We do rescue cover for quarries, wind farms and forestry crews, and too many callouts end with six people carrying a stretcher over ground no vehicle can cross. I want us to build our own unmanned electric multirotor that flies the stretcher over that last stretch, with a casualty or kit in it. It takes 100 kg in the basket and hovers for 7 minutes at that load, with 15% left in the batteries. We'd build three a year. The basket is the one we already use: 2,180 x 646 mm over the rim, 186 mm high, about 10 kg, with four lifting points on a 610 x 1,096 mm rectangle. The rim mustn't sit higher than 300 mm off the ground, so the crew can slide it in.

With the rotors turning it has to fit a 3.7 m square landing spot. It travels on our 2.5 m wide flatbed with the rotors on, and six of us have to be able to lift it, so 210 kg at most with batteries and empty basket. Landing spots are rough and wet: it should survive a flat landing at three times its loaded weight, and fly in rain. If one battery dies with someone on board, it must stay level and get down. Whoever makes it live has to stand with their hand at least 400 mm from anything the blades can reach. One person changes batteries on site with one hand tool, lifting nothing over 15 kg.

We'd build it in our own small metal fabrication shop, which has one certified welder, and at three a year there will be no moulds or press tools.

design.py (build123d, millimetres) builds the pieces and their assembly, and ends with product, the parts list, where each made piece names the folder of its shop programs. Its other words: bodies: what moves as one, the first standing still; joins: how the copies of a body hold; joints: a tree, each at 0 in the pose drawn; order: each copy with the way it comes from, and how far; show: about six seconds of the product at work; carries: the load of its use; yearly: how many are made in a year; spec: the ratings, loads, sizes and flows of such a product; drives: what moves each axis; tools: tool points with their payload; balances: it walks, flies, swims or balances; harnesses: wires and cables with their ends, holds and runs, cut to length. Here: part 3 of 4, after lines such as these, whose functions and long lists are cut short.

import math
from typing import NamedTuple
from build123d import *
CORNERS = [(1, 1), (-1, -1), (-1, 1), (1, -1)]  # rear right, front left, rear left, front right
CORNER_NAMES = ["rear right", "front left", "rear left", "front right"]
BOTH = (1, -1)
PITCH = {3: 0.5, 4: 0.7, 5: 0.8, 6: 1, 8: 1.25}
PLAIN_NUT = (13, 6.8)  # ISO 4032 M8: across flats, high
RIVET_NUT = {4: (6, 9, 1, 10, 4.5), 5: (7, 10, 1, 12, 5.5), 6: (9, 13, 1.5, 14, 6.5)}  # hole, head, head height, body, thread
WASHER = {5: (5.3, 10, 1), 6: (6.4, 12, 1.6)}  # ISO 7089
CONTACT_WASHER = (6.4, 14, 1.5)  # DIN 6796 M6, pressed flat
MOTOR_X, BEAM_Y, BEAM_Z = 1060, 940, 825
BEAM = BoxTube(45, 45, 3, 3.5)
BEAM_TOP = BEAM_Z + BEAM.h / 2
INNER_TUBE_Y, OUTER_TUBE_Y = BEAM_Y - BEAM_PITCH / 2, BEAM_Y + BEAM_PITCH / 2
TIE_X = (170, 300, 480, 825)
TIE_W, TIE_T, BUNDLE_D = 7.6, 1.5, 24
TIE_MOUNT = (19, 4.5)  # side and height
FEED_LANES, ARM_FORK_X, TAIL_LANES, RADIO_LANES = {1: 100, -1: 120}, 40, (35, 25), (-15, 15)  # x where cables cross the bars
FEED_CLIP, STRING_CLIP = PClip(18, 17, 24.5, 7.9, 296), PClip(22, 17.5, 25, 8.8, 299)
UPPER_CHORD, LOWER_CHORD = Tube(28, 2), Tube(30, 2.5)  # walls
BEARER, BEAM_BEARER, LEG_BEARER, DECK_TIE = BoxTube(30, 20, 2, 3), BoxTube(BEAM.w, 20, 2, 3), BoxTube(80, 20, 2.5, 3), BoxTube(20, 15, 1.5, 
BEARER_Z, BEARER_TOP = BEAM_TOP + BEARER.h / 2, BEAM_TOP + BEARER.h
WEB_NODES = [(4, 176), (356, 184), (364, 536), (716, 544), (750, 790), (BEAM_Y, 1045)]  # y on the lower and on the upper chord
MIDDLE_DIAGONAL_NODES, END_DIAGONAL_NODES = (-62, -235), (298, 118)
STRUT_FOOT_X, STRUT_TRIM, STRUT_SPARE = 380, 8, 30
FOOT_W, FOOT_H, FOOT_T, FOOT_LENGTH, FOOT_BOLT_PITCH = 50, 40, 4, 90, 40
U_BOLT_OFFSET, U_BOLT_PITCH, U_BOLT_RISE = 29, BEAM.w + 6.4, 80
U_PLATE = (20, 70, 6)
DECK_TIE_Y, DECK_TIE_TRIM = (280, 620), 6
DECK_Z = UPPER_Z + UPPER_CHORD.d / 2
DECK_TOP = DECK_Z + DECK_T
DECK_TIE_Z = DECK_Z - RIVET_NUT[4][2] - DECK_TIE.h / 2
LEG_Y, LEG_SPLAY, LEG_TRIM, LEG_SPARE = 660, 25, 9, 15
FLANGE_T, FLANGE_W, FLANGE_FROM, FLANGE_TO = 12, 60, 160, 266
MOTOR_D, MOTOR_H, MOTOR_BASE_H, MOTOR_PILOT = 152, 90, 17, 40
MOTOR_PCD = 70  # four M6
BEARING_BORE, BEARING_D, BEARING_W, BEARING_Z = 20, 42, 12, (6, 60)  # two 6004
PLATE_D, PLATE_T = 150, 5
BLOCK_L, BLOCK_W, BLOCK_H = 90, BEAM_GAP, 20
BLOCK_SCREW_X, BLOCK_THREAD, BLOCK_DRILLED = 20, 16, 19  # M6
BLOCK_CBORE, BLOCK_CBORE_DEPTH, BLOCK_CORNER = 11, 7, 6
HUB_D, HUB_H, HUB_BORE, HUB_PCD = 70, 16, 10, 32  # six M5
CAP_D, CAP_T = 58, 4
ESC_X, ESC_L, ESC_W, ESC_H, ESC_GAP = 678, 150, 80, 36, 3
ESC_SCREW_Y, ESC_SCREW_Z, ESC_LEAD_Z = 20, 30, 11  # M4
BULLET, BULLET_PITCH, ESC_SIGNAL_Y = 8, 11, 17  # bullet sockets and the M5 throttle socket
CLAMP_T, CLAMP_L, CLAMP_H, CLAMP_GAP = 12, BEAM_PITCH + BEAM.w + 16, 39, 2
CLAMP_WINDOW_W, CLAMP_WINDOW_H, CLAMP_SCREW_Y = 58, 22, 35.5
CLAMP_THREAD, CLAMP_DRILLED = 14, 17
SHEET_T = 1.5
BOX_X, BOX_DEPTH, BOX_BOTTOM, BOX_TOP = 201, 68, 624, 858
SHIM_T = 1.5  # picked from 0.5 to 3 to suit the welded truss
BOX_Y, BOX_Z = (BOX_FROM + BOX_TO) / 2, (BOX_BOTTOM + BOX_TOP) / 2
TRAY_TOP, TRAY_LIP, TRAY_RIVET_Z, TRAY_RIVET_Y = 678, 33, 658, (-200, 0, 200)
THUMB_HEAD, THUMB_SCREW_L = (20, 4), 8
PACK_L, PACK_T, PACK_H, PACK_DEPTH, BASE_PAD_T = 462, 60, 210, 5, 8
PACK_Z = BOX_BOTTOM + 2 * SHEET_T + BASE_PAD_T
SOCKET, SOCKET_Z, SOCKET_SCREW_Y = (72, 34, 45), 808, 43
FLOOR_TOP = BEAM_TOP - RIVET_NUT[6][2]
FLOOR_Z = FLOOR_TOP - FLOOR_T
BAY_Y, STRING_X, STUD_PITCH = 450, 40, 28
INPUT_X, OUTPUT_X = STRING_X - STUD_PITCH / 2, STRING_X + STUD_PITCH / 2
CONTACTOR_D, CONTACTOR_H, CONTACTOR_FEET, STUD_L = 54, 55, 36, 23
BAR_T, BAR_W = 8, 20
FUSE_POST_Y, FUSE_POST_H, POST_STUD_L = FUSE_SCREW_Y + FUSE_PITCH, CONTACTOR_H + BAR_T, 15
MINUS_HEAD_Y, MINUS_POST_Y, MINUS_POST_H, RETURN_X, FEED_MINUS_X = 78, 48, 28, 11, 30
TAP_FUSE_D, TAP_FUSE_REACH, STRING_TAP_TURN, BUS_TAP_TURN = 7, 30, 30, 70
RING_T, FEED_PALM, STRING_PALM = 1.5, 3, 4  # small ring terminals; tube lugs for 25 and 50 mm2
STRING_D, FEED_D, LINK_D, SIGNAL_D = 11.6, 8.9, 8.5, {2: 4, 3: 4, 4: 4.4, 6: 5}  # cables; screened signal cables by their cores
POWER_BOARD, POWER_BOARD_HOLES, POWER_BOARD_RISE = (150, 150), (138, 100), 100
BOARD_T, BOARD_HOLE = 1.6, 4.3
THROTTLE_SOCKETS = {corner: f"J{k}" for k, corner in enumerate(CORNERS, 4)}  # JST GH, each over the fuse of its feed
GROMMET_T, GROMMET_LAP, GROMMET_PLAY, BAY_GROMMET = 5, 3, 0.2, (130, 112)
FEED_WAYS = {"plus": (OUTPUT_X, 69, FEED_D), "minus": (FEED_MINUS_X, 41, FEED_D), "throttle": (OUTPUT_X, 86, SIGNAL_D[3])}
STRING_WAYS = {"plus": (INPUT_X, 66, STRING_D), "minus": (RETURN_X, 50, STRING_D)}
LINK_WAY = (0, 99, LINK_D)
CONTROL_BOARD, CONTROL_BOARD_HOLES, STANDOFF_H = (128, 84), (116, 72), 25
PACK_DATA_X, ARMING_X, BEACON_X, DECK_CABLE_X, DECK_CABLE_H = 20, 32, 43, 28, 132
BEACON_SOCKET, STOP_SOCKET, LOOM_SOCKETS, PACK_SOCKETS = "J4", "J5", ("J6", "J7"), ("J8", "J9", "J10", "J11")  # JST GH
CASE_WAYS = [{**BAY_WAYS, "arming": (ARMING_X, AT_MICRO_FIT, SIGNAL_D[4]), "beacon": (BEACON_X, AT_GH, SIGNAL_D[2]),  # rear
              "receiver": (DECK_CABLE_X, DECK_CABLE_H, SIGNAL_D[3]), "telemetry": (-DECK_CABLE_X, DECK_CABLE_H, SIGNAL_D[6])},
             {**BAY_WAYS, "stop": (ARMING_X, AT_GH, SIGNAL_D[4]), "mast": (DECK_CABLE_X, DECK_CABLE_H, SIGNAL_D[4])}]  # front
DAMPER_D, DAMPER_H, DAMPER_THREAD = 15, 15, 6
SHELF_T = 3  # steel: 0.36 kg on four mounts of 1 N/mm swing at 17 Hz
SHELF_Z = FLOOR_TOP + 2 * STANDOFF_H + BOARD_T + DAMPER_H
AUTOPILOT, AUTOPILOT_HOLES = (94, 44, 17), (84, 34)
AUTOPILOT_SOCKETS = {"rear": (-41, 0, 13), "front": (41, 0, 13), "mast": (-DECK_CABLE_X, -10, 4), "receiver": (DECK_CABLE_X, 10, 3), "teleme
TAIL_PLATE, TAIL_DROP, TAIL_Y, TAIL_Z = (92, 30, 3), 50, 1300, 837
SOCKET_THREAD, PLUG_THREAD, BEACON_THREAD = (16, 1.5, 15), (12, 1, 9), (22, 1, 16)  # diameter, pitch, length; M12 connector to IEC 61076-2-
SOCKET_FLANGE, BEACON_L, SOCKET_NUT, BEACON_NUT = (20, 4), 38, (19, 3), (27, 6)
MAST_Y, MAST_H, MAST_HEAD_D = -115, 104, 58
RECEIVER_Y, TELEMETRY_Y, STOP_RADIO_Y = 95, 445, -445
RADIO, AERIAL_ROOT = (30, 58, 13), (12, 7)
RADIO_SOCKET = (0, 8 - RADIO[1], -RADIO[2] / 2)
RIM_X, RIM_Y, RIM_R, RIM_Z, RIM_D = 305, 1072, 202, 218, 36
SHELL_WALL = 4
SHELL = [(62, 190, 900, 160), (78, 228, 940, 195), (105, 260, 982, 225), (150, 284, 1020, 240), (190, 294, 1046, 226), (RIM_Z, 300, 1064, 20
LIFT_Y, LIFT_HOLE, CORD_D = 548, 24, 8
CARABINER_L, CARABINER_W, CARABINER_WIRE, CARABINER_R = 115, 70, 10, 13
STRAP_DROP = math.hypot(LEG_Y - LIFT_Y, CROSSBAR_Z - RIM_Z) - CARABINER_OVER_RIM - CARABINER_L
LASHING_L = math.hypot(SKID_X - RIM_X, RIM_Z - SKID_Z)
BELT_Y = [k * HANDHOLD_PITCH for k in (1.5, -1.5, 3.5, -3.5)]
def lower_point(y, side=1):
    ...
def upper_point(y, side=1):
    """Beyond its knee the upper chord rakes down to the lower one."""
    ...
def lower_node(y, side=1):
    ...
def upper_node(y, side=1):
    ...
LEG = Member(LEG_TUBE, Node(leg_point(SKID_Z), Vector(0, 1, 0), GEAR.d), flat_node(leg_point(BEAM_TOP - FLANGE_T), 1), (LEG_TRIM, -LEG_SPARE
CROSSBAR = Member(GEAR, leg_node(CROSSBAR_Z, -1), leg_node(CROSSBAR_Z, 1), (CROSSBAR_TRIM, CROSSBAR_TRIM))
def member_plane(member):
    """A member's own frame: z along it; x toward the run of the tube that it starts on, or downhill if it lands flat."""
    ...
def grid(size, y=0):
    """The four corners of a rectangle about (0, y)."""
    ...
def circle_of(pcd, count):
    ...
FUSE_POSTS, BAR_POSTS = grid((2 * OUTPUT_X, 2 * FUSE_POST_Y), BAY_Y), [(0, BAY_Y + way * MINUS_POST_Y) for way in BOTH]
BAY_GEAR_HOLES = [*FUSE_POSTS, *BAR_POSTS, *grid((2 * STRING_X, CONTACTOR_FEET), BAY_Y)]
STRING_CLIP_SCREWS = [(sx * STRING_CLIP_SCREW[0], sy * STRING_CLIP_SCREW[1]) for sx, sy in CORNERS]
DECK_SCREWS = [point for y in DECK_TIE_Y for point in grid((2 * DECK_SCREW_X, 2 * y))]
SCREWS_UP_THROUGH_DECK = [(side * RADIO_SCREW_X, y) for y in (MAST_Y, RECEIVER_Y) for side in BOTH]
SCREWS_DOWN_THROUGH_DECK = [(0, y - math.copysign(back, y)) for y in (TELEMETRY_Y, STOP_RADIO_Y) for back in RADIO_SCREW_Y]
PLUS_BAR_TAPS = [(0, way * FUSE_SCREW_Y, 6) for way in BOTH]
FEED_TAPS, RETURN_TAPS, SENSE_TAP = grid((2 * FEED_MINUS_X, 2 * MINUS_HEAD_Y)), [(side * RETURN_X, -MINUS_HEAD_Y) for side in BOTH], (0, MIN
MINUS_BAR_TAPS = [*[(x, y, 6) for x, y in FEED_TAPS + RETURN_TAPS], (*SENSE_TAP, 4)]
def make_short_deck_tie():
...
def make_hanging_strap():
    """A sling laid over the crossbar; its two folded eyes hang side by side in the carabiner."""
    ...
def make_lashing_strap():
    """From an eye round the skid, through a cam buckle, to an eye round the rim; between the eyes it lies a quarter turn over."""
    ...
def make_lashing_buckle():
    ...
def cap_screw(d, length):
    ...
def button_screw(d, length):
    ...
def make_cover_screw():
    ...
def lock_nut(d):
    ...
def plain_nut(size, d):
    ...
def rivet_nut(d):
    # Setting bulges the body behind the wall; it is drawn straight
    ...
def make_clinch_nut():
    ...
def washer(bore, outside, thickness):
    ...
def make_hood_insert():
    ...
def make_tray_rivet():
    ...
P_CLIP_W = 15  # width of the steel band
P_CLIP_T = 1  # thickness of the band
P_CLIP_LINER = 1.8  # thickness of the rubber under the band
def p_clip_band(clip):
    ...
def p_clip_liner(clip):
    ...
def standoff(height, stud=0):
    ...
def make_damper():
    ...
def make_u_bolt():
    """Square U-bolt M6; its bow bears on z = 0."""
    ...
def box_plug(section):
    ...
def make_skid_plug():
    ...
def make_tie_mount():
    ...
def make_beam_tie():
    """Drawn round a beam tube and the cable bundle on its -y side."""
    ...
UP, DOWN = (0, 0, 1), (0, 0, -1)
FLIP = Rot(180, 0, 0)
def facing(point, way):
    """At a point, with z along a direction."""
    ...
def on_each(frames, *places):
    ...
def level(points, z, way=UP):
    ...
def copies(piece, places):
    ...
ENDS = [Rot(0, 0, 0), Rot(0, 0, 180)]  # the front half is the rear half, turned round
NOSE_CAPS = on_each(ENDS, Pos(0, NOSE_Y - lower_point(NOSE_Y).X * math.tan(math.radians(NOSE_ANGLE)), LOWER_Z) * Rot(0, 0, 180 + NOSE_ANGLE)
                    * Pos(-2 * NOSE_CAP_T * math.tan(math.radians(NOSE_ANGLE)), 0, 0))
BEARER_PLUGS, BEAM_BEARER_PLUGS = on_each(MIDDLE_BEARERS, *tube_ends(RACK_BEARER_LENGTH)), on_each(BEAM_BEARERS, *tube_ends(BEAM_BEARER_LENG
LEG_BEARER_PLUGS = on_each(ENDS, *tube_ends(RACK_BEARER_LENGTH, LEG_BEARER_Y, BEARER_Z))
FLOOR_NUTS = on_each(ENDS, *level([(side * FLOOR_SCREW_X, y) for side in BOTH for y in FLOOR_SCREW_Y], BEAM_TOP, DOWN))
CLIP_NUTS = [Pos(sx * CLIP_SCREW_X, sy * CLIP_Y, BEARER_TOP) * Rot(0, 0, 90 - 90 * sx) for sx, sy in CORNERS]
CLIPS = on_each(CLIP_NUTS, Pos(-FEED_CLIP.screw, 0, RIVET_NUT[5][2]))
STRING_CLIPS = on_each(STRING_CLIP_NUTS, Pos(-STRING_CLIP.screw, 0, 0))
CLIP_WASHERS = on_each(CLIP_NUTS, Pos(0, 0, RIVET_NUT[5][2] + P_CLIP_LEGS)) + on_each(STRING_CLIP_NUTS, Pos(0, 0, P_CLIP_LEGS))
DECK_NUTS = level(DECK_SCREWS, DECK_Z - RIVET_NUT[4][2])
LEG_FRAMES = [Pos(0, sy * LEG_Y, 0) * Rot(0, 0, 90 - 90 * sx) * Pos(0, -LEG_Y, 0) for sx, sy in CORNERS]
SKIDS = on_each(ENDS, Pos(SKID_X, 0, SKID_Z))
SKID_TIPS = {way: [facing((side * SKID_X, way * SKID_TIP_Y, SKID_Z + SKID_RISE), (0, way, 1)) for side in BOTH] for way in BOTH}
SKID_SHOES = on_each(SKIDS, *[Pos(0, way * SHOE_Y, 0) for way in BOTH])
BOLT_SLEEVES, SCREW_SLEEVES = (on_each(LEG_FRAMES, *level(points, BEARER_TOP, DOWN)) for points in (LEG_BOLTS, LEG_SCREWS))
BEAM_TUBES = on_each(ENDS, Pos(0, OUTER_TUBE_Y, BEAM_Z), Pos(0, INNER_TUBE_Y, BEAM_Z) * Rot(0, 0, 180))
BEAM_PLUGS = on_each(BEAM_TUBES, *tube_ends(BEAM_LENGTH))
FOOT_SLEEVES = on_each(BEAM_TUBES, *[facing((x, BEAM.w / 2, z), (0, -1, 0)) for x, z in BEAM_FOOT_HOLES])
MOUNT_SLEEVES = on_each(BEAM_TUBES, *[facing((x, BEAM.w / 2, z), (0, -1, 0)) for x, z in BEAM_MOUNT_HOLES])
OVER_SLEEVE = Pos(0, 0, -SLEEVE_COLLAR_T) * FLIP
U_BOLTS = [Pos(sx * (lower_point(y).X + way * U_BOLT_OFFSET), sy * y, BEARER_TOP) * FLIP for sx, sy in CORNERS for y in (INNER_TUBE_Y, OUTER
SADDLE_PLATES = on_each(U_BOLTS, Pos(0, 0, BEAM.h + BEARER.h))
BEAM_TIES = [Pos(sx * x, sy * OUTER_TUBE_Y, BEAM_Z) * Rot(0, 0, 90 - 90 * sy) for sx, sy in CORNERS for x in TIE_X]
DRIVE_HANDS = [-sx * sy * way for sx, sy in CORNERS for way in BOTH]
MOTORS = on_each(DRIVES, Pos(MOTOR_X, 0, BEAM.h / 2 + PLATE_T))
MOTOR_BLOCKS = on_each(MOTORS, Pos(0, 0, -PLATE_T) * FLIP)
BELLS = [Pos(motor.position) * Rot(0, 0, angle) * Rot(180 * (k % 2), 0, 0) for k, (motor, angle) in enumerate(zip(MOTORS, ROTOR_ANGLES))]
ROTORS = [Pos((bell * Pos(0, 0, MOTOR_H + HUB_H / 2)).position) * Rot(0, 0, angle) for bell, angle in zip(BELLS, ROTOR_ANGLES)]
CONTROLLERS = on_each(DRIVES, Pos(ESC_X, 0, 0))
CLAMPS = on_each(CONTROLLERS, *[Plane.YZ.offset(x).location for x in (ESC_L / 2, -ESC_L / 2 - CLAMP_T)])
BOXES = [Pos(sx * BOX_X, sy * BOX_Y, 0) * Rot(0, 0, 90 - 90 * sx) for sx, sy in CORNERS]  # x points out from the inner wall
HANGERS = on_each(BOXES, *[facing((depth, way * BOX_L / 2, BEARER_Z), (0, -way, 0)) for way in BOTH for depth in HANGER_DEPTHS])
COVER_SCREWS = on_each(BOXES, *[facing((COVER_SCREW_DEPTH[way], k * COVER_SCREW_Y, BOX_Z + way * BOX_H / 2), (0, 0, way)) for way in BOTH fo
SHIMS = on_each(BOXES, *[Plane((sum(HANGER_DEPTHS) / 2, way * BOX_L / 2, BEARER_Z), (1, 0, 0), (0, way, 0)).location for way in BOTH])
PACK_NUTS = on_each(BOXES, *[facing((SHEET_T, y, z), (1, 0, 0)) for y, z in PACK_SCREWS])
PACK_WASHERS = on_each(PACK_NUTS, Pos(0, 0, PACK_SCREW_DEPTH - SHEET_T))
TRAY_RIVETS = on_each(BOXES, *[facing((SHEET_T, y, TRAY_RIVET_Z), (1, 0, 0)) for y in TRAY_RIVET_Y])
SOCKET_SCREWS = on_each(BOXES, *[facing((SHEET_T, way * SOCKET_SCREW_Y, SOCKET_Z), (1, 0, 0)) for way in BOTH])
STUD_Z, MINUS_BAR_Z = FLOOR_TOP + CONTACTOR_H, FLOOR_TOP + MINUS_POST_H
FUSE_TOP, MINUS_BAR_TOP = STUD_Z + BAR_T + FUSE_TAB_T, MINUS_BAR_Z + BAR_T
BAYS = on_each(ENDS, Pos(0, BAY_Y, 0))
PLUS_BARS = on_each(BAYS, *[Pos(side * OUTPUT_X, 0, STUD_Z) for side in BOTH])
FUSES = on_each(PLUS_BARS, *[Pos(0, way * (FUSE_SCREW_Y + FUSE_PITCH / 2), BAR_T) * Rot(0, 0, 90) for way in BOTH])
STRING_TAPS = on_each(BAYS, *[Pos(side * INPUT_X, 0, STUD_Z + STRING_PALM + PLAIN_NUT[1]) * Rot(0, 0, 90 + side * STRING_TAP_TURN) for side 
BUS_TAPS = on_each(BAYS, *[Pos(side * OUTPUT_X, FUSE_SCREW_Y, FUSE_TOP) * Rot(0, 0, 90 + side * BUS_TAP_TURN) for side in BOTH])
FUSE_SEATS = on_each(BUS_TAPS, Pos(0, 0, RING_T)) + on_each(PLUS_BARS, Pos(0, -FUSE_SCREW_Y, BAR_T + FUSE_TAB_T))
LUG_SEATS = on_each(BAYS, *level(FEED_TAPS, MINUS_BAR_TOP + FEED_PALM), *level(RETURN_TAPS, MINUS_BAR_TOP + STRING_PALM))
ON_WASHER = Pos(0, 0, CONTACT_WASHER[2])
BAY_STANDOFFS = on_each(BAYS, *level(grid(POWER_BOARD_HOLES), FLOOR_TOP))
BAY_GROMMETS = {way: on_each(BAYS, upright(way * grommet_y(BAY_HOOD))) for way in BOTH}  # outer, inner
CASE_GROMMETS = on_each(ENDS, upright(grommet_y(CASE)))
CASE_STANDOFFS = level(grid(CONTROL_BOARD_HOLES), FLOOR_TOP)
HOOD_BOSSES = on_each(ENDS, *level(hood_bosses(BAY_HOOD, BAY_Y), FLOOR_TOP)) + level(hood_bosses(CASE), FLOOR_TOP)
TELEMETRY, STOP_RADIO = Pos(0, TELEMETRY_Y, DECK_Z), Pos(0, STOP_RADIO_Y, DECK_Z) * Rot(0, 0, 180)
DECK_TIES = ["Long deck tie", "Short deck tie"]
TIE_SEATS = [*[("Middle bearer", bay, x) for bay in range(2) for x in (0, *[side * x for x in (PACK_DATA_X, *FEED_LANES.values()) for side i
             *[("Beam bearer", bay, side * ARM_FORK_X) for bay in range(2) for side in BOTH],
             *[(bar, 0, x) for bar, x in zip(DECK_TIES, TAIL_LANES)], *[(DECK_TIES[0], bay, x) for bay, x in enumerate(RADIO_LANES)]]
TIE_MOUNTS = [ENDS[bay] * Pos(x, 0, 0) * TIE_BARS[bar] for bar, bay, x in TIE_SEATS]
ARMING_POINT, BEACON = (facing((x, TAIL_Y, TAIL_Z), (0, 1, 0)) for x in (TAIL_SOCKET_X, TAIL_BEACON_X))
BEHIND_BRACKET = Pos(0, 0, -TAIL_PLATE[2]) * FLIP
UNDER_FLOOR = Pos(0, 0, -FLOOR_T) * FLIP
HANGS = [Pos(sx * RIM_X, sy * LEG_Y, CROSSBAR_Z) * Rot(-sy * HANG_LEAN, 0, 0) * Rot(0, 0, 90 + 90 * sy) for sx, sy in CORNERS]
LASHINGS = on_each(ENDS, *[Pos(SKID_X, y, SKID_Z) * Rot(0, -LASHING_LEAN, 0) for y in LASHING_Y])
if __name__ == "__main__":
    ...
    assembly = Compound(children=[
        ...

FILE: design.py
        *copies(make_short_deck_tie(), on_each(ENDS, Pos(0, DECK_TIE_Y[1], DECK_TIE_Z))),  # Short deck tie
        *copies(make_nose_cap(), NOSE_CAPS),  # Nose cap
        Pos(0, TAIL_Y - 2 * TAIL_PLATE[2], BEARER_TOP) * Rot(0, 180, 0) * make_tail_bracket(),  # Tail bracket-1
        *copies(box_plug(BEARER), BEARER_PLUGS),  # Bearer plug
        *copies(box_plug(BEAM_BEARER), BEAM_BEARER_PLUGS),  # Beam bearer plug
        *copies(box_plug(LEG_BEARER), LEG_BEARER_PLUGS),  # Leg bearer plug
        *copies(rivet_nut(6), FLOOR_NUTS),  # Floor rivet nut
        *copies(rivet_nut(6), on_each(HANGERS, Pos(0, 0, -SHIM_T - RIVET_NUT[6][2]))),  # Hanger rivet nut
        *copies(rivet_nut(4), DECK_NUTS),  # Deck rivet nut
        *copies(rivet_nut(5), CLIP_NUTS),  # Clip rivet nut
        *copies(p_clip_band(FEED_CLIP), CLIPS),  # P-clip band
        *copies(p_clip_liner(FEED_CLIP), CLIPS),  # P-clip liner
        *copies(p_clip_band(STRING_CLIP), STRING_CLIPS),  # String clip band
        *copies(p_clip_liner(STRING_CLIP), STRING_CLIPS),  # String clip liner
        *copies(washer(*WASHER[5]), CLIP_WASHERS),  # Clip washer
        *copies(cap_screw(5, 16), on_each(CLIP_WASHERS, Pos(0, 0, WASHER[5][2]))),  # Clip screw

        *copies(make_skid(), SKIDS),  # Skid
        *copies(make_skid_shoe(), SKID_SHOES),  # Skid shoe
        *copies(make_leg(), on_each(LEG_FRAMES, member_plane(LEG).location)),  # Leg
        *copies(make_crossbar(), on_each(ENDS, member_plane(CROSSBAR).location)),  # Crossbar
        *copies(make_leg_flange(), on_each(LEG_FRAMES, Pos(FLANGE_FROM, LEG_Y, BEAM_TOP - FLANGE_T))),  # Leg flange
        *copies(make_skid_plug(), SKID_TIPS[-1]),  # Front skid plug
        *copies(make_skid_plug(), SKID_TIPS[1]),  # Rear skid plug
        *copies(make_leg_sleeve(), BOLT_SLEEVES + SCREW_SLEEVES),  # Leg sleeve
        *copies(cap_screw(8, 45), on_each(BOLT_SLEEVES, OVER_SLEEVE)),  # Leg bolt
        *copies(cap_screw(8, 35), on_each(SCREW_SLEEVES, OVER_SLEEVE)),  # Leg screw
        *copies(lock_nut(8), on_each(BOLT_SLEEVES, Pos(0, 0, LEG_BEARER.h + FLANGE_T))),  # Leg nut

        *copies(make_beam_tube(), BEAM_TUBES),  # Beam tube
        *copies(box_plug(BEAM), BEAM_PLUGS),  # Beam plug
        *copies(make_u_bolt(), U_BOLTS),  # U-bolt
        *copies(make_saddle_plate(), SADDLE_PLATES),  # Saddle plate
        *copies(lock_nut(6), on_each(SADDLE_PLATES, *[Pos(0, way * U_BOLT_PITCH / 2, U_PLATE[2]) for way in BOTH])),  # Saddle nut
        *copies(make_beam_sleeve(), FOOT_SLEEVES + MOUNT_SLEEVES),  # Beam sleeve
        *copies(cap_screw(6, 60), on_each(FOOT_SLEEVES, OVER_SLEEVE)),  # Foot bolt
        *copies(lock_nut(6), on_each(FOOT_SLEEVES, Pos(0, 0, BEAM.w + FOOT_T))),  # Foot nut
        *copies(make_beam_tie(), BEAM_TIES),  # Beam tie
        *copies(make_tie_mount(), TIE_MOUNTS),  # Tie mount

        *copies(make_motor_block(), MOTOR_BLOCKS),  # Motor block
        *copies(make_motor_plate(), on_each(MOTORS, Pos(0, 0, -PLATE_T))),  # Motor plate
        *copies(cap_screw(6, 60), on_each(MOUNT_SLEEVES, OVER_SLEEVE)),  # Mount screw
        *copies(cap_screw(6, 30), on_each(MOTOR_BLOCKS, *level(circle_of(MOTOR_PCD, 4), BLOCK_H - BLOCK_CBORE_DEPTH))),  # Motor screw
        *copies(make_motor_base(), MOTORS),  # Motor base
        *copies(make_motor_stator(), MOTORS),  # Motor stator
        *copies(make_motor_winding(), MOTORS),  # Motor winding
        *copies(make_bearing_outer_ring(), on_each(MOTORS, *[Pos(0, 0, z) for z in BEARING_Z])),  # Bearing outer ring
        *copies(make_bearing_inner_ring(), on_each(BELLS, *[Pos(0, 0, z) for z in BEARING_Z])),  # Bearing inner ring
        *copies(make_motor_bell(), BELLS),  # Motor bell
        *copies(make_anticlockwise_rotor(), [at for at, hand in zip(ROTORS, DRIVE_HANDS) if hand > 0]),  # Anticlockwise rotor
        *copies(make_clockwise_rotor(), [at for at, hand in zip(ROTORS, DRIVE_HANDS) if hand < 0]),  # Clockwise rotor
        *copies(make_rotor_cap(), on_each(BELLS, Pos(0, 0, MOTOR_H + HUB_H))),  # Rotor cap
        *copies(button_screw(5, 30), on_each(BELLS, *level(circle_of(HUB_PCD, 6), MOTOR_H + HUB_H + CAP_T))),  # Rotor screw

        *copies(make_speed_controller(), CONTROLLERS),  # Speed controller
        *copies(make_controller_clamp(), CLAMPS),  # Controller clamp
        *copies(button_screw(4, 20), on_each(CONTROLLERS, *[facing((way * (ESC_L / 2 + CLAMP_T), side * ESC_SCREW_Y, ESC_SCREW_Z), (way, 0, 0)) for way in BOTH for side in BOTH])),  # Controller screw
        *copies(cap_screw(5, 50), on_each(CLAMPS, facing((CLAMP_SCREW_Y, CLAMP_H, CLAMP_T / 2), (0, 1, 0)))),  # Clamp screw

        *copies(make_battery_pan(), on_each(BOXES, Pos(0, 0, BOX_Z) * Plane.YZ.location)),  # Battery pan
        *copies(make_battery_cover(), on_each(BOXES, Plane((BOX_DEPTH, 0, BOX_Z), (0, -1, 0), (-1, 0, 0)).location)),  # Battery cover
        *copies(make_tray(), on_each(ENDS, Pos(0, BOX_Y, TRAY_TOP) * FLIP)),  # Tray
        *copies(make_tray_rivet(), TRAY_RIVETS),  # Tray rivet
        *copies(make_clinch_nut(), on_each(COVER_SCREWS, Pos(0, 0, -2 * SHEET_T) * FLIP) + level(STRING_CLIP_SCREWS, FLOOR_TOP)),  # Clinch nut
        *copies(make_cover_screw(), COVER_SCREWS),  # Cover screw
        *copies(make_hanger_shim(), SHIMS),  # Hanger shim
        *copies(button_screw(6, 20), on_each(HANGERS, Pos(0, 0, SHEET_T))),  # Hanger screw
        *copies(make_base_pad(), on_each(BOXES, Pos(PACK_DEPTH + PACK_T / 2, 0, PACK_Z - BASE_PAD_T) * Rot(0, 0, 90))),  # Base pad
        *copies(make_battery_pack(), on_each(BOXES, Pos(0, 0, PACK_Z))),  # Battery pack
        *copies(rivet_nut(6), PACK_NUTS),  # Pack rivet nut
        *copies(washer(*WASHER[6]), PACK_WASHERS),  # Pack washer
        *copies(cap_screw(6, 60), on_each(PACK_WASHERS, Pos(0, 0, WASHER[6][2]))),  # Pack screw
        *copies(make_battery_socket(), on_each(BOXES, Plane((0, 0, SOCKET_Z), (0, 1, 0), (-1, 0, 0)).location)),  # Battery socket
        *copies(button_screw(4, 8), SOCKET_SCREWS),  # Socket screw

        Pos(0, 0, FLOOR_Z) * make_floor(),  # Floor-1
        *copies(button_screw(6, 20), on_each(FLOOR_NUTS, Pos(0, 0, BEAM_TOP - FLOOR_Z + WASHER[6][2]))),  # Floor screw
        *copies(washer(*WASHER[6]), on_each(FLOOR_NUTS, Pos(0, 0, BEAM_TOP - FLOOR_Z))),  # Floor washer
        *copies(make_contactor(), on_each(BAYS, *[Pos(side * STRING_X, 0, FLOOR_TOP) * Rot(0, 0, 90 + 90 * side) for side in BOTH])),  # Contactor
        *copies(make_fuse_post(), on_each(ENDS, *level(FUSE_POSTS, FLOOR_TOP))),  # Fuse post
        *copies(make_bar_post(), on_each(ENDS, *level(BAR_POSTS, FLOOR_TOP))),  # Bar post
        *copies(button_screw(6, 12), on_each(ENDS, *level(BAY_GEAR_HOLES, FLOOR_Z, DOWN))),  # Switchgear screw
        *copies(make_plus_bar(), PLUS_BARS),  # Plus bar
        *copies(make_minus_bar(), on_each(BAYS, Pos(0, 0, MINUS_BAR_Z))),  # Minus bar
        *copies(button_screw(6, 16), on_each(ENDS, *level(BAR_POSTS, MINUS_BAR_TOP))),  # Bar screw
        *copies(lock_nut(8), on_each(PLUS_BARS, Pos(0, 0, BAR_T))),  # Bar nut
        *copies(make_fuse(), FUSES),  # Fuse
        *copies(washer(*CONTACT_WASHER), FUSE_SEATS + LUG_SEATS),  # Contact washer
        *copies(button_screw(6, 12), on_each(FUSE_SEATS, ON_WASHER)),  # Fuse screw
        *copies(lock_nut(6), on_each(ENDS, *level(FUSE_POSTS, FUSE_TOP + FEED_PALM))),  # Fuse nut
        *copies(plain_nut(PLAIN_NUT, 8), on_each(STRING_TAPS, Pos(0, 0, -PLAIN_NUT[1]))),  # Lug nut
        *copies(lock_nut(8), on_each(STRING_TAPS, Pos(0, 0, RING_T))),  # Tap nut
        *copies(button_screw(6, 16), on_each(LUG_SEATS, ON_WASHER)),  # Lug screw
        *copies(button_screw(4, 8), on_each(BAYS, Pos(*SENSE_TAP, MINUS_BAR_TOP + RING_T))),  # Sense screw
        *copies(tap_fuse(8), STRING_TAPS),  # String tap fuse
        *copies(tap_fuse(6), BUS_TAPS),  # Bus tap fuse
        *copies(standoff(POWER_BOARD_RISE), BAY_STANDOFFS),  # Tall standoff
        *copies(make_power_board(), on_each(BAYS, Pos(0, 0, FLOOR_TOP + POWER_BOARD_RISE))),  # Power board
        *copies(button_screw(4, 8), on_each(BAY_STANDOFFS, Pos(0, 0, POWER_BOARD_RISE + BOARD_T))),  # Board screw
        *copies(button_screw(4, 10), on_each(BAY_STANDOFFS + CASE_STANDOFFS, UNDER_FLOOR)),  # Standoff screw
        *copies(make_switchgear_hood(), on_each(BAYS, Pos(0, 0, FLOOR_TOP))),  # Switchgear hood
        *copies(make_hood_gasket(), on_each(BAYS, Pos(0, 0, FLOOR_TOP))),  # Hood gasket
        *copies(make_outer_grommet(), BAY_GROMMETS[1]),  # Outer grommet
        *copies(make_inner_grommet(), BAY_GROMMETS[-1]),  # Inner grommet
        Pos(0, 0, FLOOR_TOP) * make_avionics_case(),  # Avionics case-1
        Pos(0, 0, FLOOR_TOP) * make_case_gasket(),  # Case gasket-1
        CASE_GROMMETS[0] * make_rear_grommet(),  # Rear grommet-1
        CASE_GROMMETS[1] * make_front_grommet(),  # Front grommet-1
        *copies(make_hood_insert(), on_each(HOOD_BOSSES, FLIP)),  # Hood insert
        *copies(button_screw(4, 10), on_each(HOOD_BOSSES, UNDER_FLOOR)),  # Hood screw

        *copies(standoff(STANDOFF_H), CASE_STANDOFFS),  # Short standoff
        Pos(0, 0, FLOOR_TOP + STANDOFF_H) * make_control_board(),  # Control board-1
        *copies(standoff(STANDOFF_H, 8), on_each(CASE_STANDOFFS, Pos(0, 0, STANDOFF_H + BOARD_T))),  # Stacking standoff
        *copies(make_damper(), level(grid(CONTROL_BOARD_HOLES), SHELF_Z - DAMPER_H)),  # Damper
        Pos(0, 0, SHELF_Z) * make_autopilot_shelf(),  # Autopilot shelf-1
        *copies(button_screw(4, 8), level(grid(CONTROL_BOARD_HOLES), SHELF_Z + SHELF_T)),  # Shelf screw
        Pos(0, 0, SHELF_Z + SHELF_T) * make_autopilot(),  # Autopilot-1
        *copies(button_screw(3, 8), level(grid(AUTOPILOT_HOLES), SHELF_Z, DOWN)),  # Autopilot screw
        ARMING_POINT * make_arming_socket(),  # Arming socket-1
        ARMING_POINT * BEHIND_BRACKET * plain_nut(SOCKET_NUT, SOCKET_THREAD[0]),  # Socket nut-1
        ARMING_POINT * Pos(0, 0, SOCKET_FLANGE[1]) * make_arming_plug(),  # Arming plug-1
        BEACON * make_beacon(),  # Beacon-1
        BEACON * BEHIND_BRACKET * plain_nut(BEACON_NUT, BEACON_THREAD[0]),  # Beacon nut-1

        Pos(0, 0, DECK_Z) * make_deck(),  # Deck-1
        *copies(button_screw(4, 12), level(DECK_SCREWS, DECK_TOP)),  # Deck screw
        Pos(0, MAST_Y, DECK_TOP) * make_satellite_mast(),  # Satellite mast-1
        Pos(0, RECEIVER_Y, DECK_TOP) * make_command_receiver(),  # Command receiver-1
        *copies(make_receiver_aerial(), [facing((side * AERIAL_ROOT[0], RECEIVER_Y, DECK_TOP + AERIAL_ROOT[1]), (side, 0, 1)) for side in BOTH]),  # Receiver aerial
        TELEMETRY * make_telemetry_radio(),  # Telemetry radio-1
        Pos(0, TELEMETRY_Y, DECK_TOP) * make_telemetry_whip(),  # Telemetry whip-1
        STOP_RADIO * make_stop_receiver(),  # Stop receiver-1
        *copies(button_screw(3, 6), level(SCREWS_UP_THROUGH_DECK, DECK_Z, DOWN) + level(SCREWS_DOWN_THROUGH_DECK, DECK_TOP)),  # Radio screw

        Location() * make_basket(),  # Basket-1
        Pos(0, 0, SHELL[0][0] + SHELL_WALL) * make_mattress(),  # Mattress-1
        *copies(make_patient_belt(), [Pos(0, y, BELT_Z) for y in BELT_Y]),  # Patient belt
        Pos(0, BELT_Y[0], BELT_Z + 12) * make_belt_tail(),  # Belt tail-1
        *copies(make_lifting_loop(), [Pos(sx * RIM_X, sy * LIFT_Y, RIM_Z) * Rot(0, 0, 90 - 90 * sy) for sx, sy in CORNERS]),  # Lifting loop
        *copies(make_carabiner(), on_each(HANGS, Pos(0, 0, -STRAP_DROP - CARABINER_L))),  # Carabiner
        *copies(make_hanging_strap(), HANGS),  # Hanging strap
        *copies(make_lashing_strap(), LASHINGS),  # Lashing strap
        *copies(make_lashing_buckle(), on_each(LASHINGS, Pos(0, 0, 0.62 * LASHING_L))),  # Lashing buckle
    ])


# ---------------------------------------------------------------- Wiring
#
# Rails
#   STRING  four packs, never joined: 88.8 V (100.8 V full), 25 Ah, 180 A each in a loaded hover, 370 A for seconds.
#           250 A fuse and switch in the pack, socket, 50 mm2 string lead, contactor
#   BUS     one for each pack: plus bar, two 125 A fuses, 25 mm2 to two controllers (90 A each, limited to 185 A for seconds).
#           These drive an upper motor and the lower one diagonally opposite, so the craft stays in trim without any one pack
#   +12V    3.3 A from each power board, isolated from the packs. Each feeds one channel of the control board, and either carries everything:
#           contactor coils 2 A (plain coils: no more at pull-in), relays 0.2 A, 5 V converter 0.6 A, beacon and stop receiver 0.1 A
#   +5V     2 A from each channel to its own input of the autopilot: autopilot 0.6 A, telemetry radio 0.4 A, mast and receiver 0.1 A each
#   MINUS, the packs' return, is joined neither to GND nor to the airframe.
# Loads and inputs
#   Motors (8)       their own 300 A speed controller, three phase leads of 25 mm2 in the rotors' air; sensorless, no brake
#   Controllers (8)  throttle out, speed, current and temperature back: autopilot loom, control board, link cable, power board, throttle cable
#   Contactors (4)   RUN_1 or RUN_2 precharges each bus through its own fuse; its contactor closes only once that bus has risen
#   Arming           the plug at the tail has a loop for each channel; while the motors run, the autopilot's HOLD bridges it
#   Stop             the stop receiver pulls in a relay in each channel, and both together open all contactors; a dead receiver or a broken wire cuts nothing
#   Beacon           flashes and sounds while any bus is live, behind a welded contactor too: LIVE, control board, tail cable
#   Packs (4)        current, charge, cell voltages and temperatures by CAN: socket, data lead, control board, autopilot loom
#   Mast, command receiver, telemetry radio: their own screened cable to the autopilot

TAP_NETS = ["STRING_B", "MINUS", "STRING_A", "BUS_B", None, "BUS_A"]
COIL_NETS = ["RUN_A", "RUN_B", "COIL_A", "COIL_B"]
LINK_NETS = ["+12V", "GND", "T1", "T2", "T3", "T4", "+12V", "GND", "RUN_1", "RUN_2", "LIVE", "TELEM"]
LOOM_NETS = ["+5V", "+5V", "T1", "T2", "T3", "T4", "TELEM", "CAN_H", "CAN_L", "SENSE", "HOLD", "GND", "GND"]
PACK_NETS = ["CAN_H", "CAN_L", "GND"]
ARMING_NETS, BEACON_NETS, STOP_NETS = ["LOOP_1", "PLUGGED_1", "LOOP_2", "PLUGGED_2"], ["BEACON", "WARN"], ["AUX", "STOP_1", "STOP_2", "GND"]


def throttle_nets(corner):
    return [f"T{CORNERS.index(corner) + 1}", "TELEM", "GND"]


def channel_nets(nets, bay):
    """As the control board names them; bay 0, the rear, is channel 1."""
    return [net if net == "GND" or net.startswith("RUN") else f"{net}_{bay + 1}" for net in nets]


def spot(frame, *point):
    return [round(v, 2) + 0 for v in (frame * Pos(*point)).position]


def heading(frame, way):
    return [round(v, 3) + 0 for v in ((frame * Pos(*way)).position - frame.position).normalized()]


def end(copy, by, frame, at, out, row=None, **more):
    return {"on": copy, "by": by, "at": spot(frame, *at), "out": heading(frame, out), **({"row": heading(frame, row)} if row else {}), **more}


def hold(frame, at, along, **how):
    return {**how, "at": spot(frame, *at), "along": heading(frame, along)}


def bay_of(corner):
    """The bay that serves a corner (0 is the rear), and the side of that bay on which the corner lies."""
    sx, sy = CORNERS[corner]
    return int(sy < 0), sx * sy


def through(copy, frame, way, side=1):
    """A cable's hole in a grommet."""
    return hold(frame, (side * way[0], way[1], GROMMET_T / 2), UP, by=copy)


def in_clip(copy, frame, clip):
    return hold(frame, (0, 0, clip.d / 2 + P_CLIP_LINER + P_CLIP_T), (0, 1, 0), by=copy)


def mount_tie(bar, bay, x, d):
    """The ties under the deck are closed once the hoods are on."""
    k = TIE_SEATS.index((bar, bay, x))
    return hold(TIE_MOUNTS[k], (0, 0, TIE_MOUNT[1] + d / 2 + 0.1), (0, 1, 0), tie=f"Tie mount-{k + 1}", **({"after": "Hood screw-1"} if bar in DECK_TIES else {}))


def beam_tie(corner, k):
    sx, sy = CORNERS[corner]
    return {"by": f"Beam tie-{len(TIE_X) * corner + k + 1}", "at": [sx * TIE_X[k], sy * (OUTER_TUBE_Y - (BEAM.w + BUNDLE_D) / 2), BEAM_Z], "along": [sx, 0, 0]}


def case_grommet(bay, way):
    return through(f"{('Rear', 'Front')[bay]} grommet-1", CASE_GROMMETS[bay], CASE_WAYS[bay][way])


def header(board, ref, **more):
    return {"board": board, "ref": ref, **THREADED, **more}


def signal_cable(nets, first, second, amps):
    cores = [[net, str(pin), str(pin), "black" if net == "GND" else CORE_COLOURS[pin - (pin == 1)], amps] for pin, net in enumerate(nets, 1)]
    return {"kind": f"{len(nets)}x0.14 screened cable", "d": SIGNAL_D[len(nets)], "from": first, "to": second, "cores": cores}


STRING_AMPS, MOTOR_AMPS, PHASE_AMPS = 180, 90, 123
POLES = {"plus": "red", "minus": "black"}
DECKS = ("upper", "lower")
PANS_HUNG = "Hanger screw-3"
THREADED = {"fitted_in_place": True}  # lugs and housings go on once the cable is through its grommet
BULLET_RATING = {"amps": 200, "mm2": 25}  # silver-plated louvred contacts
CORE_COLOURS = ["red", "black", "white", "brown", "green", "yellow", "pink", "blue", "grey", "violet", "orange", "turquoise"]
FEED_BUNDLE, CHORD_TIE_Y = 18.4, (330, 455, 580, 775)
TAIL_BUNDLE, TAIL_TIE_Y = 9, (730, 930, 1110)
FEED_LENGTHS = {"upper": {"plus": (59, 86), "minus": (56, 75), "throttle": (72, 100)},  # inside and outside the grommet
                "lower": {"plus": (59, 78), "minus": (56, 83), "throttle": (72, 85)}}


def string_lead(corner):
    """From a pack's socket, up through the floor, to its contactor and the minus bar; the data lead goes on to the control board."""
    bay, side = bay_of(corner)
    frame, socket, back = ENDS[bay], f"Battery socket-{corner + 1}", side * (BOX_X - SOCKET[2])
    return {"name": f"String lead {CORNER_NAMES[corner]}", "after": PANS_HUNG,
            "ends": {"socket": end(socket, "lead", frame, (back, BOX_Y + 8, SOCKET_Z), (-side, 0, 0), (0, -1, 0), pitch=13),
                     "data": end(socket, "lead", frame, (back, BOX_Y - 22, SOCKET_Z), (-side, 0, 0)),
                     "plus": end(f"Contactor-{2 * bay + 1 + (side < 0)}", "ring M8", BAYS[bay], (side * INPUT_X, 0, STUD_Z), (0, -1, 0), UP, **THREADED),
                     "minus": end(f"Minus bar-{bay + 1}", "ring M6", BAYS[bay], (side * RETURN_X, -MINUS_HEAD_Y, MINUS_BAR_TOP), (0, -1, 0), UP, mm2=50, **THREADED),
                     "board": header("Control board-1", PACK_SOCKETS[corner], keyed="the grommet holds each before its own socket")},
            "holds": {"clip": in_clip(f"String clip liner-{corner + 1}", STRING_CLIPS[corner], STRING_CLIP), "case": case_grommet(bay, side),
                      "tie": mount_tie("Middle bearer", bay, side * PACK_DATA_X, SIGNAL_D[3]),
                      **{f"{pole} grommet": through(f"Inner grommet-{bay + 1}", BAY_GROMMETS[-1][bay], way, side) for pole, way in STRING_WAYS.items()}},
            "runs": [["socket", 175, "clip"], ["data", 160, "clip"],
                     ["clip", 160, spot(frame, side * 32, 240, 870), "plus grommet", 138, "plus"],
                     ["clip", 146, spot(frame, side * 18, 244, 861), "minus grommet", 56, "minus"],
                     ["clip", 190, spot(frame, side * 34, 215, 842), "tie", 44, "case", 27, "board"]],
            "wires": [["STRING", "socket.1", "plus.1", "50 mm2 silicone red", STRING_AMPS], ["MINUS", "socket.2", "minus.1", "50 mm2 silicone black", STRING_AMPS]],
            "cables": [signal_cable(channel_nets(PACK_NETS, bay), "data", "board", 0.05)]}


def arm_harness(corner):
    """Supply and throttle of an arm: the upper motor's from the pack across the truss, the lower motor's from the pack at its other end."""
    bay, side = bay_of(corner)
    frame, chord = ENDS[bay], f"Lower chord-{1 + (CORNERS[corner][0] < 0)}"
    holds = {"upper fork": in_clip(f"P-clip liner-{(corner + 2) % 4 + 1}", CLIPS[(corner + 2) % 4], FEED_CLIP),
             "lower fork": hold(frame, (side * 62, -235, 896), (side * 0.4, 1, -0.1)),
             "far bearer": mount_tie("Middle bearer", 1 - bay, -side * FEED_LANES[-side], FEED_BUNDLE),
             "near bearer": mount_tie("Middle bearer", bay, side * FEED_LANES[-side], FEED_BUNDLE),
             **{f"chord {k}": hold(frame, lower_point(y, side) - Vector(side * (LOWER_CHORD.d + FEED_BUNDLE) / 2, 0), lower_node(y, side).along, tie=chord) for k, y in enumerate(CHORD_TIE_Y, 1)},
             "root": mount_tie("Beam bearer", bay, side * ARM_FORK_X, BUNDLE_D),
             **{f"tie {k + 1}": beam_tie(corner, k) for k in range(3)}}
    runs = [{"via": ["upper fork", 240 if side > 0 else 235, *[spot(frame, 0, 765, 899)] * (side > 0), "root"], "cover": "braid"},
            {"via": ["lower fork", 145 if side > 0 else 135, "far bearer", 240, "near bearer", 225, "chord 1", 130, "chord 2", 130, "chord 3", 205, "chord 4", 115, "root"], "cover": "braid"},
            {"via": ["root", 215, spot(frame, side * 56, 940, 869), spot(frame, side * 95, 960, 834), "tie 1", 135, "tie 2", 195, spot(frame, side * STRUT_FOOT_X, 953, BEAM_Z), "tie 3"], "cover": "braid"}]
    ends, wires, cables = {}, [], []
    for k, (deck, way, source) in enumerate(zip(DECKS, BOTH, (bay, 1 - bay))):
        number, feed = 2 * corner + k + 1, (-side, way)
        controller, copy = CONTROLLERS[number - 1], f"Speed controller-{number}"
        post, grommet_copy = f"Fuse post-{4 * source + CORNERS.index(feed) + 1}", f"{('Outer', 'Inner')[k]} grommet-{source + 1}"
        ends |= {f"{deck} plus": end(post, "ring M6", BAYS[source], (-side * OUTPUT_X, way * FUSE_POST_Y, FUSE_TOP), (0, way, 0), UP, **THREADED),
                 f"{deck} minus": end(f"Minus bar-{source + 1}", "ring M6", BAYS[source], (-side * FEED_MINUS_X, way * MINUS_HEAD_Y, MINUS_BAR_TOP), (0, way, 0), UP, **THREADED),
                 f"{deck} throttle": header(f"Power board-{source + 1}", THROTTLE_SOCKETS[feed], keyed="the grommet holds each before its own socket", after="Board screw-1"),
                 f"{deck} supply": end(copy, "bullet", controller, (-ESC_L / 2, 0, ESC_LEAD_Z), (-1, 0, 0), (0, 1, 0), pitch=BULLET_PITCH, keyed="red and black shrouds", **BULLET_RATING),
                 f"{deck} signal": end(copy, "M5 3", controller, (-ESC_L / 2, ESC_SIGNAL_Y, ESC_LEAD_Z), (-1, 0, 0), keyed=f"labelled {number}")}
        holds |= {f"{deck} {name} grommet": through(grommet_copy, BAY_GROMMETS[way][source], hole, -side) for name, hole in FEED_WAYS.items()}
        runs += [[f"{deck} {name}", inside, f"{deck} {name} grommet", outside, f"{deck} fork"] for name, (inside, outside) in FEED_LENGTHS[deck].items()]
        runs += [["tie 3", 119, f"{deck} supply"], ["tie 3", 105 if side == way else 120, f"{deck} signal"]]
        wires += [[net, f"{deck} {pole}.1", f"{deck} supply.{pin}", f"25 mm2 silicone {POLES[pole]}", MOTOR_AMPS] for pin, (net, pole) in enumerate(zip((f"FEED{number}", "MINUS"), POLES), 1)]
        cables.append(signal_cable(throttle_nets(feed), f"{deck} throttle", f"{deck} signal", 0.01))
    return {"name": f"Arm {CORNER_NAMES[corner]}", "after": PANS_HUNG, "ends": ends, "holds": holds, "runs": runs, "wires": wires, "cables": cables}

def phase_leads(corner):
    ends, runs, wires = {}, [], []
    for k, deck in enumerate(DECKS, 2 * corner):
        ends |= {f"{deck} controller": end(f"Speed controller-{k + 1}", "bullet", CONTROLLERS[k], (ESC_L / 2, 0, ESC_LEAD_Z), (1, 0, 0), (0, 1, 0), pitch=BULLET_PITCH, **BULLET_RATING),
                 f"{deck} motor": end(f"Motor base-{k + 1}", "lead", MOTORS[k], (MOTOR_LEAD_X, 0, MOTOR_LEAD_Z), (-1, 0, 0), (0, 1, 0), pitch=10)}
        runs += [[f"{deck} controller", 74, "tie"], ["tie", 175, f"{deck} motor"]]
        order = (1, 2, 3) if DRIVE_HANDS[2 * corner] > 0 else (3, 2, 1)  # two phases change places to reverse a pair
        wires += [[f"{phase}{k + 1}", f"{deck} controller.{pin}", f"{deck} motor.{n}", "25 mm2 silicone black", PHASE_AMPS] for n, (phase, pin) in enumerate(zip("UVW", order), 1)]
    return {"name": f"Phases {CORNER_NAMES[corner]}", "after": PANS_HUNG, "ends": ends, "holds": {"tie": beam_tie(corner, 3)}, "runs": runs, "wires": wires}


def tap_loom(bay):
    """Both sides of each contactor, and the minus bar."""
    frame, tip = BAYS[bay], (TAP_FUSE_REACH, 0, TAP_FUSE_D / 2)
    ends = {"board": {"board": f"Power board-{bay + 1}", "ref": "J1", "after": "Board screw-1"},
            "MINUS": end(f"Minus bar-{bay + 1}", "ring M4", frame, (*SENSE_TAP, MINUS_BAR_TOP), (0, 1, 0), UP)}
    runs = [{"via": ["board", 65, spot(frame, 0, 101, 936), "fork"], "cover": "sleeve"}, ["board", 110, spot(frame, 0, 118, 916), "MINUS"]]
    for k, name in enumerate("AB", 2 * bay):
        for kind, places in (("String", STRING_TAPS), ("Bus", BUS_TAPS)):
            ends[f"{kind.upper()}_{name}"] = end(f"{kind} tap fuse-{k + 1}", "lead", places[k], tip, (1, 0, 0))
            runs.append(["fork", 55, f"{kind.upper()}_{name}"])
    colours = {"S": "red", "B": "orange", "M": "black"}
    return {"name": f"Tap loom {bay + 1}", "after": "String tap fuse-1", "ends": ends, "holds": {"fork": hold(frame, (0, 72, 920), (0, -1, 0))}, "runs": runs,
            "wires": [[net, f"board.{pin}", f"{net}.1", f"AWG20 PTFE {colours[net[0]]}", 1] for pin, net in enumerate(TAP_NETS, 1) if net]}


def coil_loom(bay):
    frame = BAYS[bay]
    ends = {"board": {"board": f"Power board-{bay + 1}", "ref": "J3", "after": "Board screw-1"}}
    for k, (name, side) in enumerate(zip("AB", BOTH), 2 * bay + 1):
        outlet = frame * Pos(side * STRING_X, 0, STUD_Z - 9) * Rot(0, 0, 90 + side * 20)
        ends[name] = end(f"Contactor-{k}", "lead", outlet, (CONTACTOR_D / 2, 0, 0), (1, 0, 0))
    return {"name": f"Coil loom {bay + 1}", "after": "Tap nut-1", "ends": ends, "holds": {"fork": hold(frame, (26, 76, 910), (0, -1, 0))},
            "runs": [{"via": ["board", 75, spot(frame, 34, 103, 930), "fork"], "cover": "sleeve"}, ["fork", 60, "A"], ["fork", 85, "B"]],
            "wires": [[net, f"board.{pin}", f"{net[-1]}.{1 + (pin > 2)}", f"AWG22 PTFE {'blue' if pin > 2 else 'brown'}", 0.5] for pin, net in enumerate(COIL_NETS, 1)]}


def link_cable(bay):
    amps = {"+12V": 1.5, "GND": 1.5, "RUN_1": 1.1, "RUN_2": 1.1}
    cores = [[net if net == other else f"{net}>{other}", str(pin), str(pin), colour, amps.get(net, 0.04)]
             for pin, (net, other, colour) in enumerate(zip(LINK_NETS, channel_nets(LINK_NETS, bay), CORE_COLOURS), 1)]
    return {"name": f"Link cable {bay + 1}", "after": "Board screw-1",
            "ends": {"power": header(f"Power board-{bay + 1}", "J2"), "control": header("Control board-1", f"J{bay + 1}")},
            "holds": {"hood": through(f"Inner grommet-{bay + 1}", BAY_GROMMETS[-1][bay], LINK_WAY), "tie": mount_tie("Middle bearer", bay, 0, LINK_D), "case": case_grommet(bay, "link")},
            "runs": [["power", 61, "hood", 215, "tie", 44, "case", 20.6, "control"]],
            "cables": [{"kind": "12x0.34 screened cable", "d": LINK_D, "from": "power", "to": "control", "cores": cores}]}


def autopilot_socket(name, **more):
    x, y, ways = AUTOPILOT_SOCKETS[name]
    return end("Autopilot-1", f"JST GH {ways}", Location(), (x, y, SHELF_Z + SHELF_T + AUTOPILOT[2]), UP, (0, 1, 0), **more)


def autopilot_loom(bay):
    frame, colours, keyed = ENDS[bay], {"+5V": "red", "GND": "black"}, {"keyed": "each loom reaches only its own side"}
    return {"name": f"Autopilot loom {bay + 1}", "after": "Shelf screw-1",
            "ends": {"board": {"board": "Control board-1", "ref": LOOM_SOCKETS[bay], **keyed}, "unit": autopilot_socket(("rear", "front")[bay], **keyed)},
            "runs": [{"via": ["board", 135, spot(frame, -79, 0, 893), spot(frame, -78, 0, 938), spot(frame, -58, 0, 956), "unit"], "cover": "twisted"}],
            "wires": [[net, f"board.{pin}", f"unit.{pin}", f"AWG26 silicone {colours.get(kind) or CORE_COLOURS[pin]}", 0.6 if kind in colours else 0.01]
                      for pin, (kind, net) in enumerate(zip(LOOM_NETS, channel_nets(LOOM_NETS, bay)), 1)]}


def tail_cables():
    """Under the deck and along an upper chord, to the arming socket and the beacon."""
    inside = Vector(0, 0, -(UPPER_CHORD.d + TAIL_BUNDLE) / 2).rotate(Axis.Y, 30)
    ties = {f"chord {k}": hold(Location(), upper_point(y) + inside, upper_node(y).along, tie="Upper chord-1") for k, y in enumerate(TAIL_TIE_Y, 1)}
    return {"name": "Tail cables", "after": "Board screw-1",
            "ends": {"arming": header("Control board-1", "J3"), "warning": header("Control board-1", BEACON_SOCKET),
                     "socket": end("Arming socket-1", "lead", ARMING_POINT, (0, 0, -SOCKET_THREAD[2]), DOWN), "beacon": end("Beacon-1", "lead", BEACON, (0, 0, -BEACON_L), DOWN)},
            "holds": {"arming grommet": case_grommet(0, "arming"), "beacon grommet": case_grommet(0, "beacon"), "fork": hold(Location(), (38, 135, 892), (0, 1, 0.6)),
                      **{f"deck {k}": mount_tie(bar, 0, x, TAIL_BUNDLE) for k, (bar, x) in enumerate(zip(DECK_TIES, TAIL_LANES), 1)}, **ties},
            "runs": [["arming", 20.6, "arming grommet", 70, "fork"], ["warning", 27, "beacon grommet", 70, "fork"],
                     {"via": ["fork", 218, [40, 205, 964], "deck 1", 350, "deck 2", 125, "chord 1", 225, "chord 2", 205, "chord 3"], "cover": "braid"},
                     ["chord 3", 215, "socket"], ["chord 3", 200, "beacon"]],
            "cables": [signal_cable(ARMING_NETS, "arming", "socket", 0.02), signal_cable(BEACON_NETS, "warning", "beacon", 0.05)]}


def deck_cable(name, bay, socket, inside, via, nets, amps, tied=False):
    holds = {"case": case_grommet(bay, name), **({"tie": mount_tie(DECK_TIES[0], bay, RADIO_LANES[bay], SIGNAL_D[len(nets)])} if tied else {})}
    return {"name": f"{name.capitalize()} cable", "after": "Board screw-1", "ends": {"unit": socket, "inside": inside}, "holds": holds,
            "runs": [["unit", *via, "inside"]], "cables": [signal_cable(nets, "unit", "inside", amps)]}


HARNESSES = [
    *[harness(corner) for harness in (string_lead, arm_harness, phase_leads) for corner in range(4)],
    *[harness(bay) for harness in (tap_loom, coil_loom, link_cable, autopilot_loom) for bay in range(2)],
    tail_cables(),
    deck_cable("stop", 1, end("Stop receiver-1", "JST GH 4", STOP_RADIO, RADIO_SOCKET, (0, -1, 0), (1, 0, 0)), header("Control board-1", STOP_SOCKET),
               [120, "tie", 290, [-36, -205, 970], [-36, -135, 892], "case", 27], STOP_NETS, 0.1, tied=True),
    deck_cable("mast", 1, end("Satellite mast-1", "JST GH 4", Location(), (0, MAST_Y, DECK_TOP), DOWN, (0, 1, 0), after="Deck screw-1"), autopilot_socket("mast", **THREADED),
               [110, "case", 88], ["+5V", "CAN_H", "CAN_L", "GND"], 0.1),
    deck_cable("receiver", 0, end("Command receiver-1", "JST GH 3", Location(), (0, RECEIVER_Y, DECK_TOP), DOWN, (0, 1, 0), after="Deck screw-1"), autopilot_socket("receiver", **THREADED),
               [110, [14, 104, 1005], "case", 88], ["+5V", "SBUS", "GND"], 0.1),
    deck_cable("telemetry", 0, end("Telemetry radio-1", "JST GH 6", TELEMETRY, RADIO_SOCKET, (0, -1, 0), (1, 0, 0)), autopilot_socket("telemetry", **THREADED),
               [120, "tie", 230, "case", 88], ["+5V", "RX>TX", "TX>RX", "RTS>CTS", "CTS>RTS", "GND"], 0.4, tied=True),
]


# ---------------------------------------------------------------- Pieces

TUBE_ALLOY, SHEET_ALLOY, BRIGHT, BLACK = "aluminium 6061-T6", "aluminium 5052-H32", "aluminium", "black anodised"


def made(name, material=TUBE_ALLOY, finish=BRIGHT, **more):
    return {name: {"folder": name.lower().replace(" ", "_"), "material": material, "finish": finish, **more}}


def unit(name, bought, material, finish, grams, threads=(), **more):
    return {name: {"bought": bought, "material": material, "finish": finish, "grams": grams, **({"threads": list(threads)} if threads else {}), **more}}


def threads(d, points, along, length, male=False):
    return [{"male": male, "d": d, "pitch": PITCH[d], "from": list(point), "to": list(Vector(point) + Vector(along) * length)} for point in points]


WEBS = [f"Web {number} {hand}" for number in range(1, len(WEB_NODES) + 1) for hand in ("right", "left")]
STRUTS = [f"{kind} strut {hand}" for kind in ("Inner", "Outer") for hand in ("right", "left")]
BEARERS = {"Middle bearer": 2, "Leg bearer": 2, "Beam bearer": 4}
SPREADERS = ["Inner spreader", "Outer spreader"]
DIAGONALS = {"Middle diagonal": MIDDLE_DIAGONAL_NODES, "End diagonal": END_DIAGONAL_NODES}
MOTOR = "brushless outrunner motor 152 x 90, stator 138 x 50, 50 KV, 100 V, 158 A continuous, 262 A peak"
BASKET = "basket stretcher 2180 x 646, HDPE shell on an aluminium rim, 270 kg, with mattress and belts"
RECEIVER = "command receiver 2.4 GHz, 5 V 0.5 W, with two aerials"
STANDARD = {"Leg bolt": "ISO4762 M8x45", "Leg screw": "ISO4762 M8x35", "Foot bolt": "ISO4762 M6x60", "Mount screw": "ISO4762 M6x60", "Pack screw": "ISO4762 M6x60",
            "Motor screw": "ISO4762 M6x30", "Clamp screw": "ISO4762 M5x50", "Clip screw": "ISO4762 M5x16", "Rotor screw": "ISO7380 M5x30", "Hanger screw": "ISO7380 M6x20",
            "Floor screw": "ISO7380 M6x20", "Bar screw": "ISO7380 M6x16", "Lug screw": "ISO7380 M6x16", "Fuse screw": "ISO7380 M6x12", "Switchgear screw": "ISO7380 M6x12",
            "Controller screw": "ISO7380 M4x20", "Deck screw": "ISO7380 M4x12", "Standoff screw": "ISO7380 M4x10", "Hood screw": "ISO7380 M4x10", "Socket screw": "ISO7380 M4x8",
            "Sense screw": "ISO7380 M4x8", "Board screw": "ISO7380 M4x8", "Shelf screw": "ISO7380 M4x8", "Autopilot screw": "ISO7380 M3x8", "Radio screw": "ISO7380 M3x6",
            "Leg nut": "ISO7040 M8", "Bar nut": "ISO7040 M8", "Tap nut": "ISO7040 M8", "Saddle nut": "ISO7040 M6", "Foot nut": "ISO7040 M6", "Fuse nut": "ISO7040 M6",
            "Lug nut": "ISO4032 M8", "Floor washer": "ISO7089 M6", "Pack washer": "ISO7089 M6", "Clip washer": "ISO7089 M5",
            "Tray rivet": "RIVET 4x3", "Clinch nut": "CLINCH M5", "Hood insert": "INSERT M4x8"}


def rivet_nut_unit(name, d, grams):
    body, thread = RIVET_NUT[d][3:]
    return unit(name, f"blind rivet nut M{d}, flat head, sheet 0.5-3, steel", "zinc steel", "zinc steel", grams, threads(d, [(0, 0, thread - body)], DOWN, thread))


def fine_thread(thread, start, length, male=False):
    return {"male": male, "d": thread[0], "pitch": thread[1], "from": [0, 0, start], "to": [0, 0, start - length]}


def p_clip_unit(name, clip, band_grams, liner_grams):
    bought = f"P-clip {clip.d} mm, band {P_CLIP_W} wide, rubber-lined steel, M6"
    return unit(f"{name} band", bought, "zinc steel", "zinc steel", band_grams) | unit(f"{name} liner", bought, "rubber", "black rubber", liner_grams, flexible=True)


def standoff_unit(name, height, grams):
    return unit(name, f"hexagon standoff M4 x {height}, female-female, 7 across flats, aluminium", "aluminium", BRIGHT, grams,
                threads(4, [(0, 0, 0)], UP, 11) + threads(4, [(0, 0, height)], DOWN, 11))


PIECES = [
    *[made(name) for name in ["Lower chord", "Upper chord", *WEBS, *STRUTS, *SPREADERS, *DIAGONALS, *BEARERS, *DECK_TIES, "Strut foot", "Skid", "Leg", "Crossbar",
                              "Leg sleeve", "Beam tube", "Beam sleeve", "Motor plate"]],
    made("Leg flange", threads=threads(8, FLANGE_TAPS, DOWN, FLANGE_T)),
    *[made(name, SHEET_ALLOY) for name in ("Nose cap", "Tail bracket", "Deck", "Floor", "Battery pan", "Battery cover", "Hanger shim", "Tray")],
    *[made(name, "foam", "dark grey foam") for name in ("Hood gasket", "Case gasket")],
    *[made(name, "rubber EPDM", "black rubber") for name in ("Skid shoe", "Inner grommet", "Outer grommet", "Rear grommet", "Front grommet")],
    made("Base pad", "ABS", "black plastic"),
    *[made(name, "FR4", "green") for name in ("Power board", "Control board")],
    *[made(name, "stainless steel 304", "stainless steel") for name in ("Saddle plate", "Autopilot shelf")],
    made("Motor block", finish=BLACK, threads=[thread for side in BOTH for thread in threads(6, block_side_holes(side), (0, -side, 0), BLOCK_THREAD)]),
    made("Rotor cap", finish=BLACK),
    made("Controller clamp", threads=threads(5, [CLAMP_TAPPED_HOLE], (0, 1, 0), CLAMP_THREAD)),
    *[made(name, "copper", "tin", threads=[thread for x, y, d in taps for thread in threads(d, [(x, y, BAR_T)], DOWN, BAR_T)])
      for name, taps in (("Plus bar", PLUS_BAR_TAPS), ("Minus bar", MINUS_BAR_TAPS))],
    made("Switchgear hood", "PA12", "black plastic"),
    made("Avionics case", "PA12", "#1b1c3a plastic"),

    unit("Motor base", MOTOR, "aluminium 7075", BLACK, 480, threads(6, [(x, y, 0) for x, y in circle_of(MOTOR_PCD, 4)], UP, 14)),
    unit("Motor stator", MOTOR, "silicon steel", "steel", 1740),
    unit("Motor winding", MOTOR, "copper", "copper", 860),
    unit("Motor bell", MOTOR, "aluminium and steel", BLACK, 1250, threads(5, [(x, y, MOTOR_H) for x, y in circle_of(HUB_PCD, 6)], DOWN, 12)),
    unit("Bearing outer ring", MOTOR, "bearing steel", "steel", 47),
    unit("Bearing inner ring", MOTOR, "bearing steel", "steel", 22),
    unit("Anticlockwise rotor", "carbon propeller 47 x 13.1 inch, anticlockwise", "carbon fibre", "#1c1d1f plastic", 430),
    unit("Clockwise rotor", "carbon propeller 47 x 13.1 inch, clockwise", "carbon fibre", "#1c1d1f plastic", 430),
    unit("Speed controller", "brushless speed controller 24S 100 V 300 A, speed and supply current limits, isolated throttle and telemetry, louvred bullet contacts, potted, in a finned case", "aluminium", BLACK, 800,
         [thread for way in BOTH for thread in threads(4, [(way * ESC_L / 2, side * ESC_SCREW_Y, ESC_SCREW_Z) for side in BOTH], (-way, 0, 0), 10)]),
    unit("Battery pack", "plug-in lithium-ion battery pack 24S 88.8 V 25 Ah 15C in a sealed, finned case, with 250 A fuse, switch, protection, balancer, thermistors, shunt and isolated CAN",
         "aluminium", BRIGHT, 11200),
    unit("Battery socket", "floating drawer socket of the pack, 250 A 150 V, with potted 50 mm2 leads and a data lead", "PC", "#b3201c plastic", 150,
         threads(4, [(side * SOCKET_SCREW_Y, 0, 0) for side in BOTH], UP, 8)),
    unit("Cover screw", f"knurled thumb screw M5x{THUMB_SCREW_L}, low head, with locking patch", "steel", "blackened steel", 10.5, threads(5, [(0, 0, 0)], DOWN, THUMB_SCREW_L, True)),
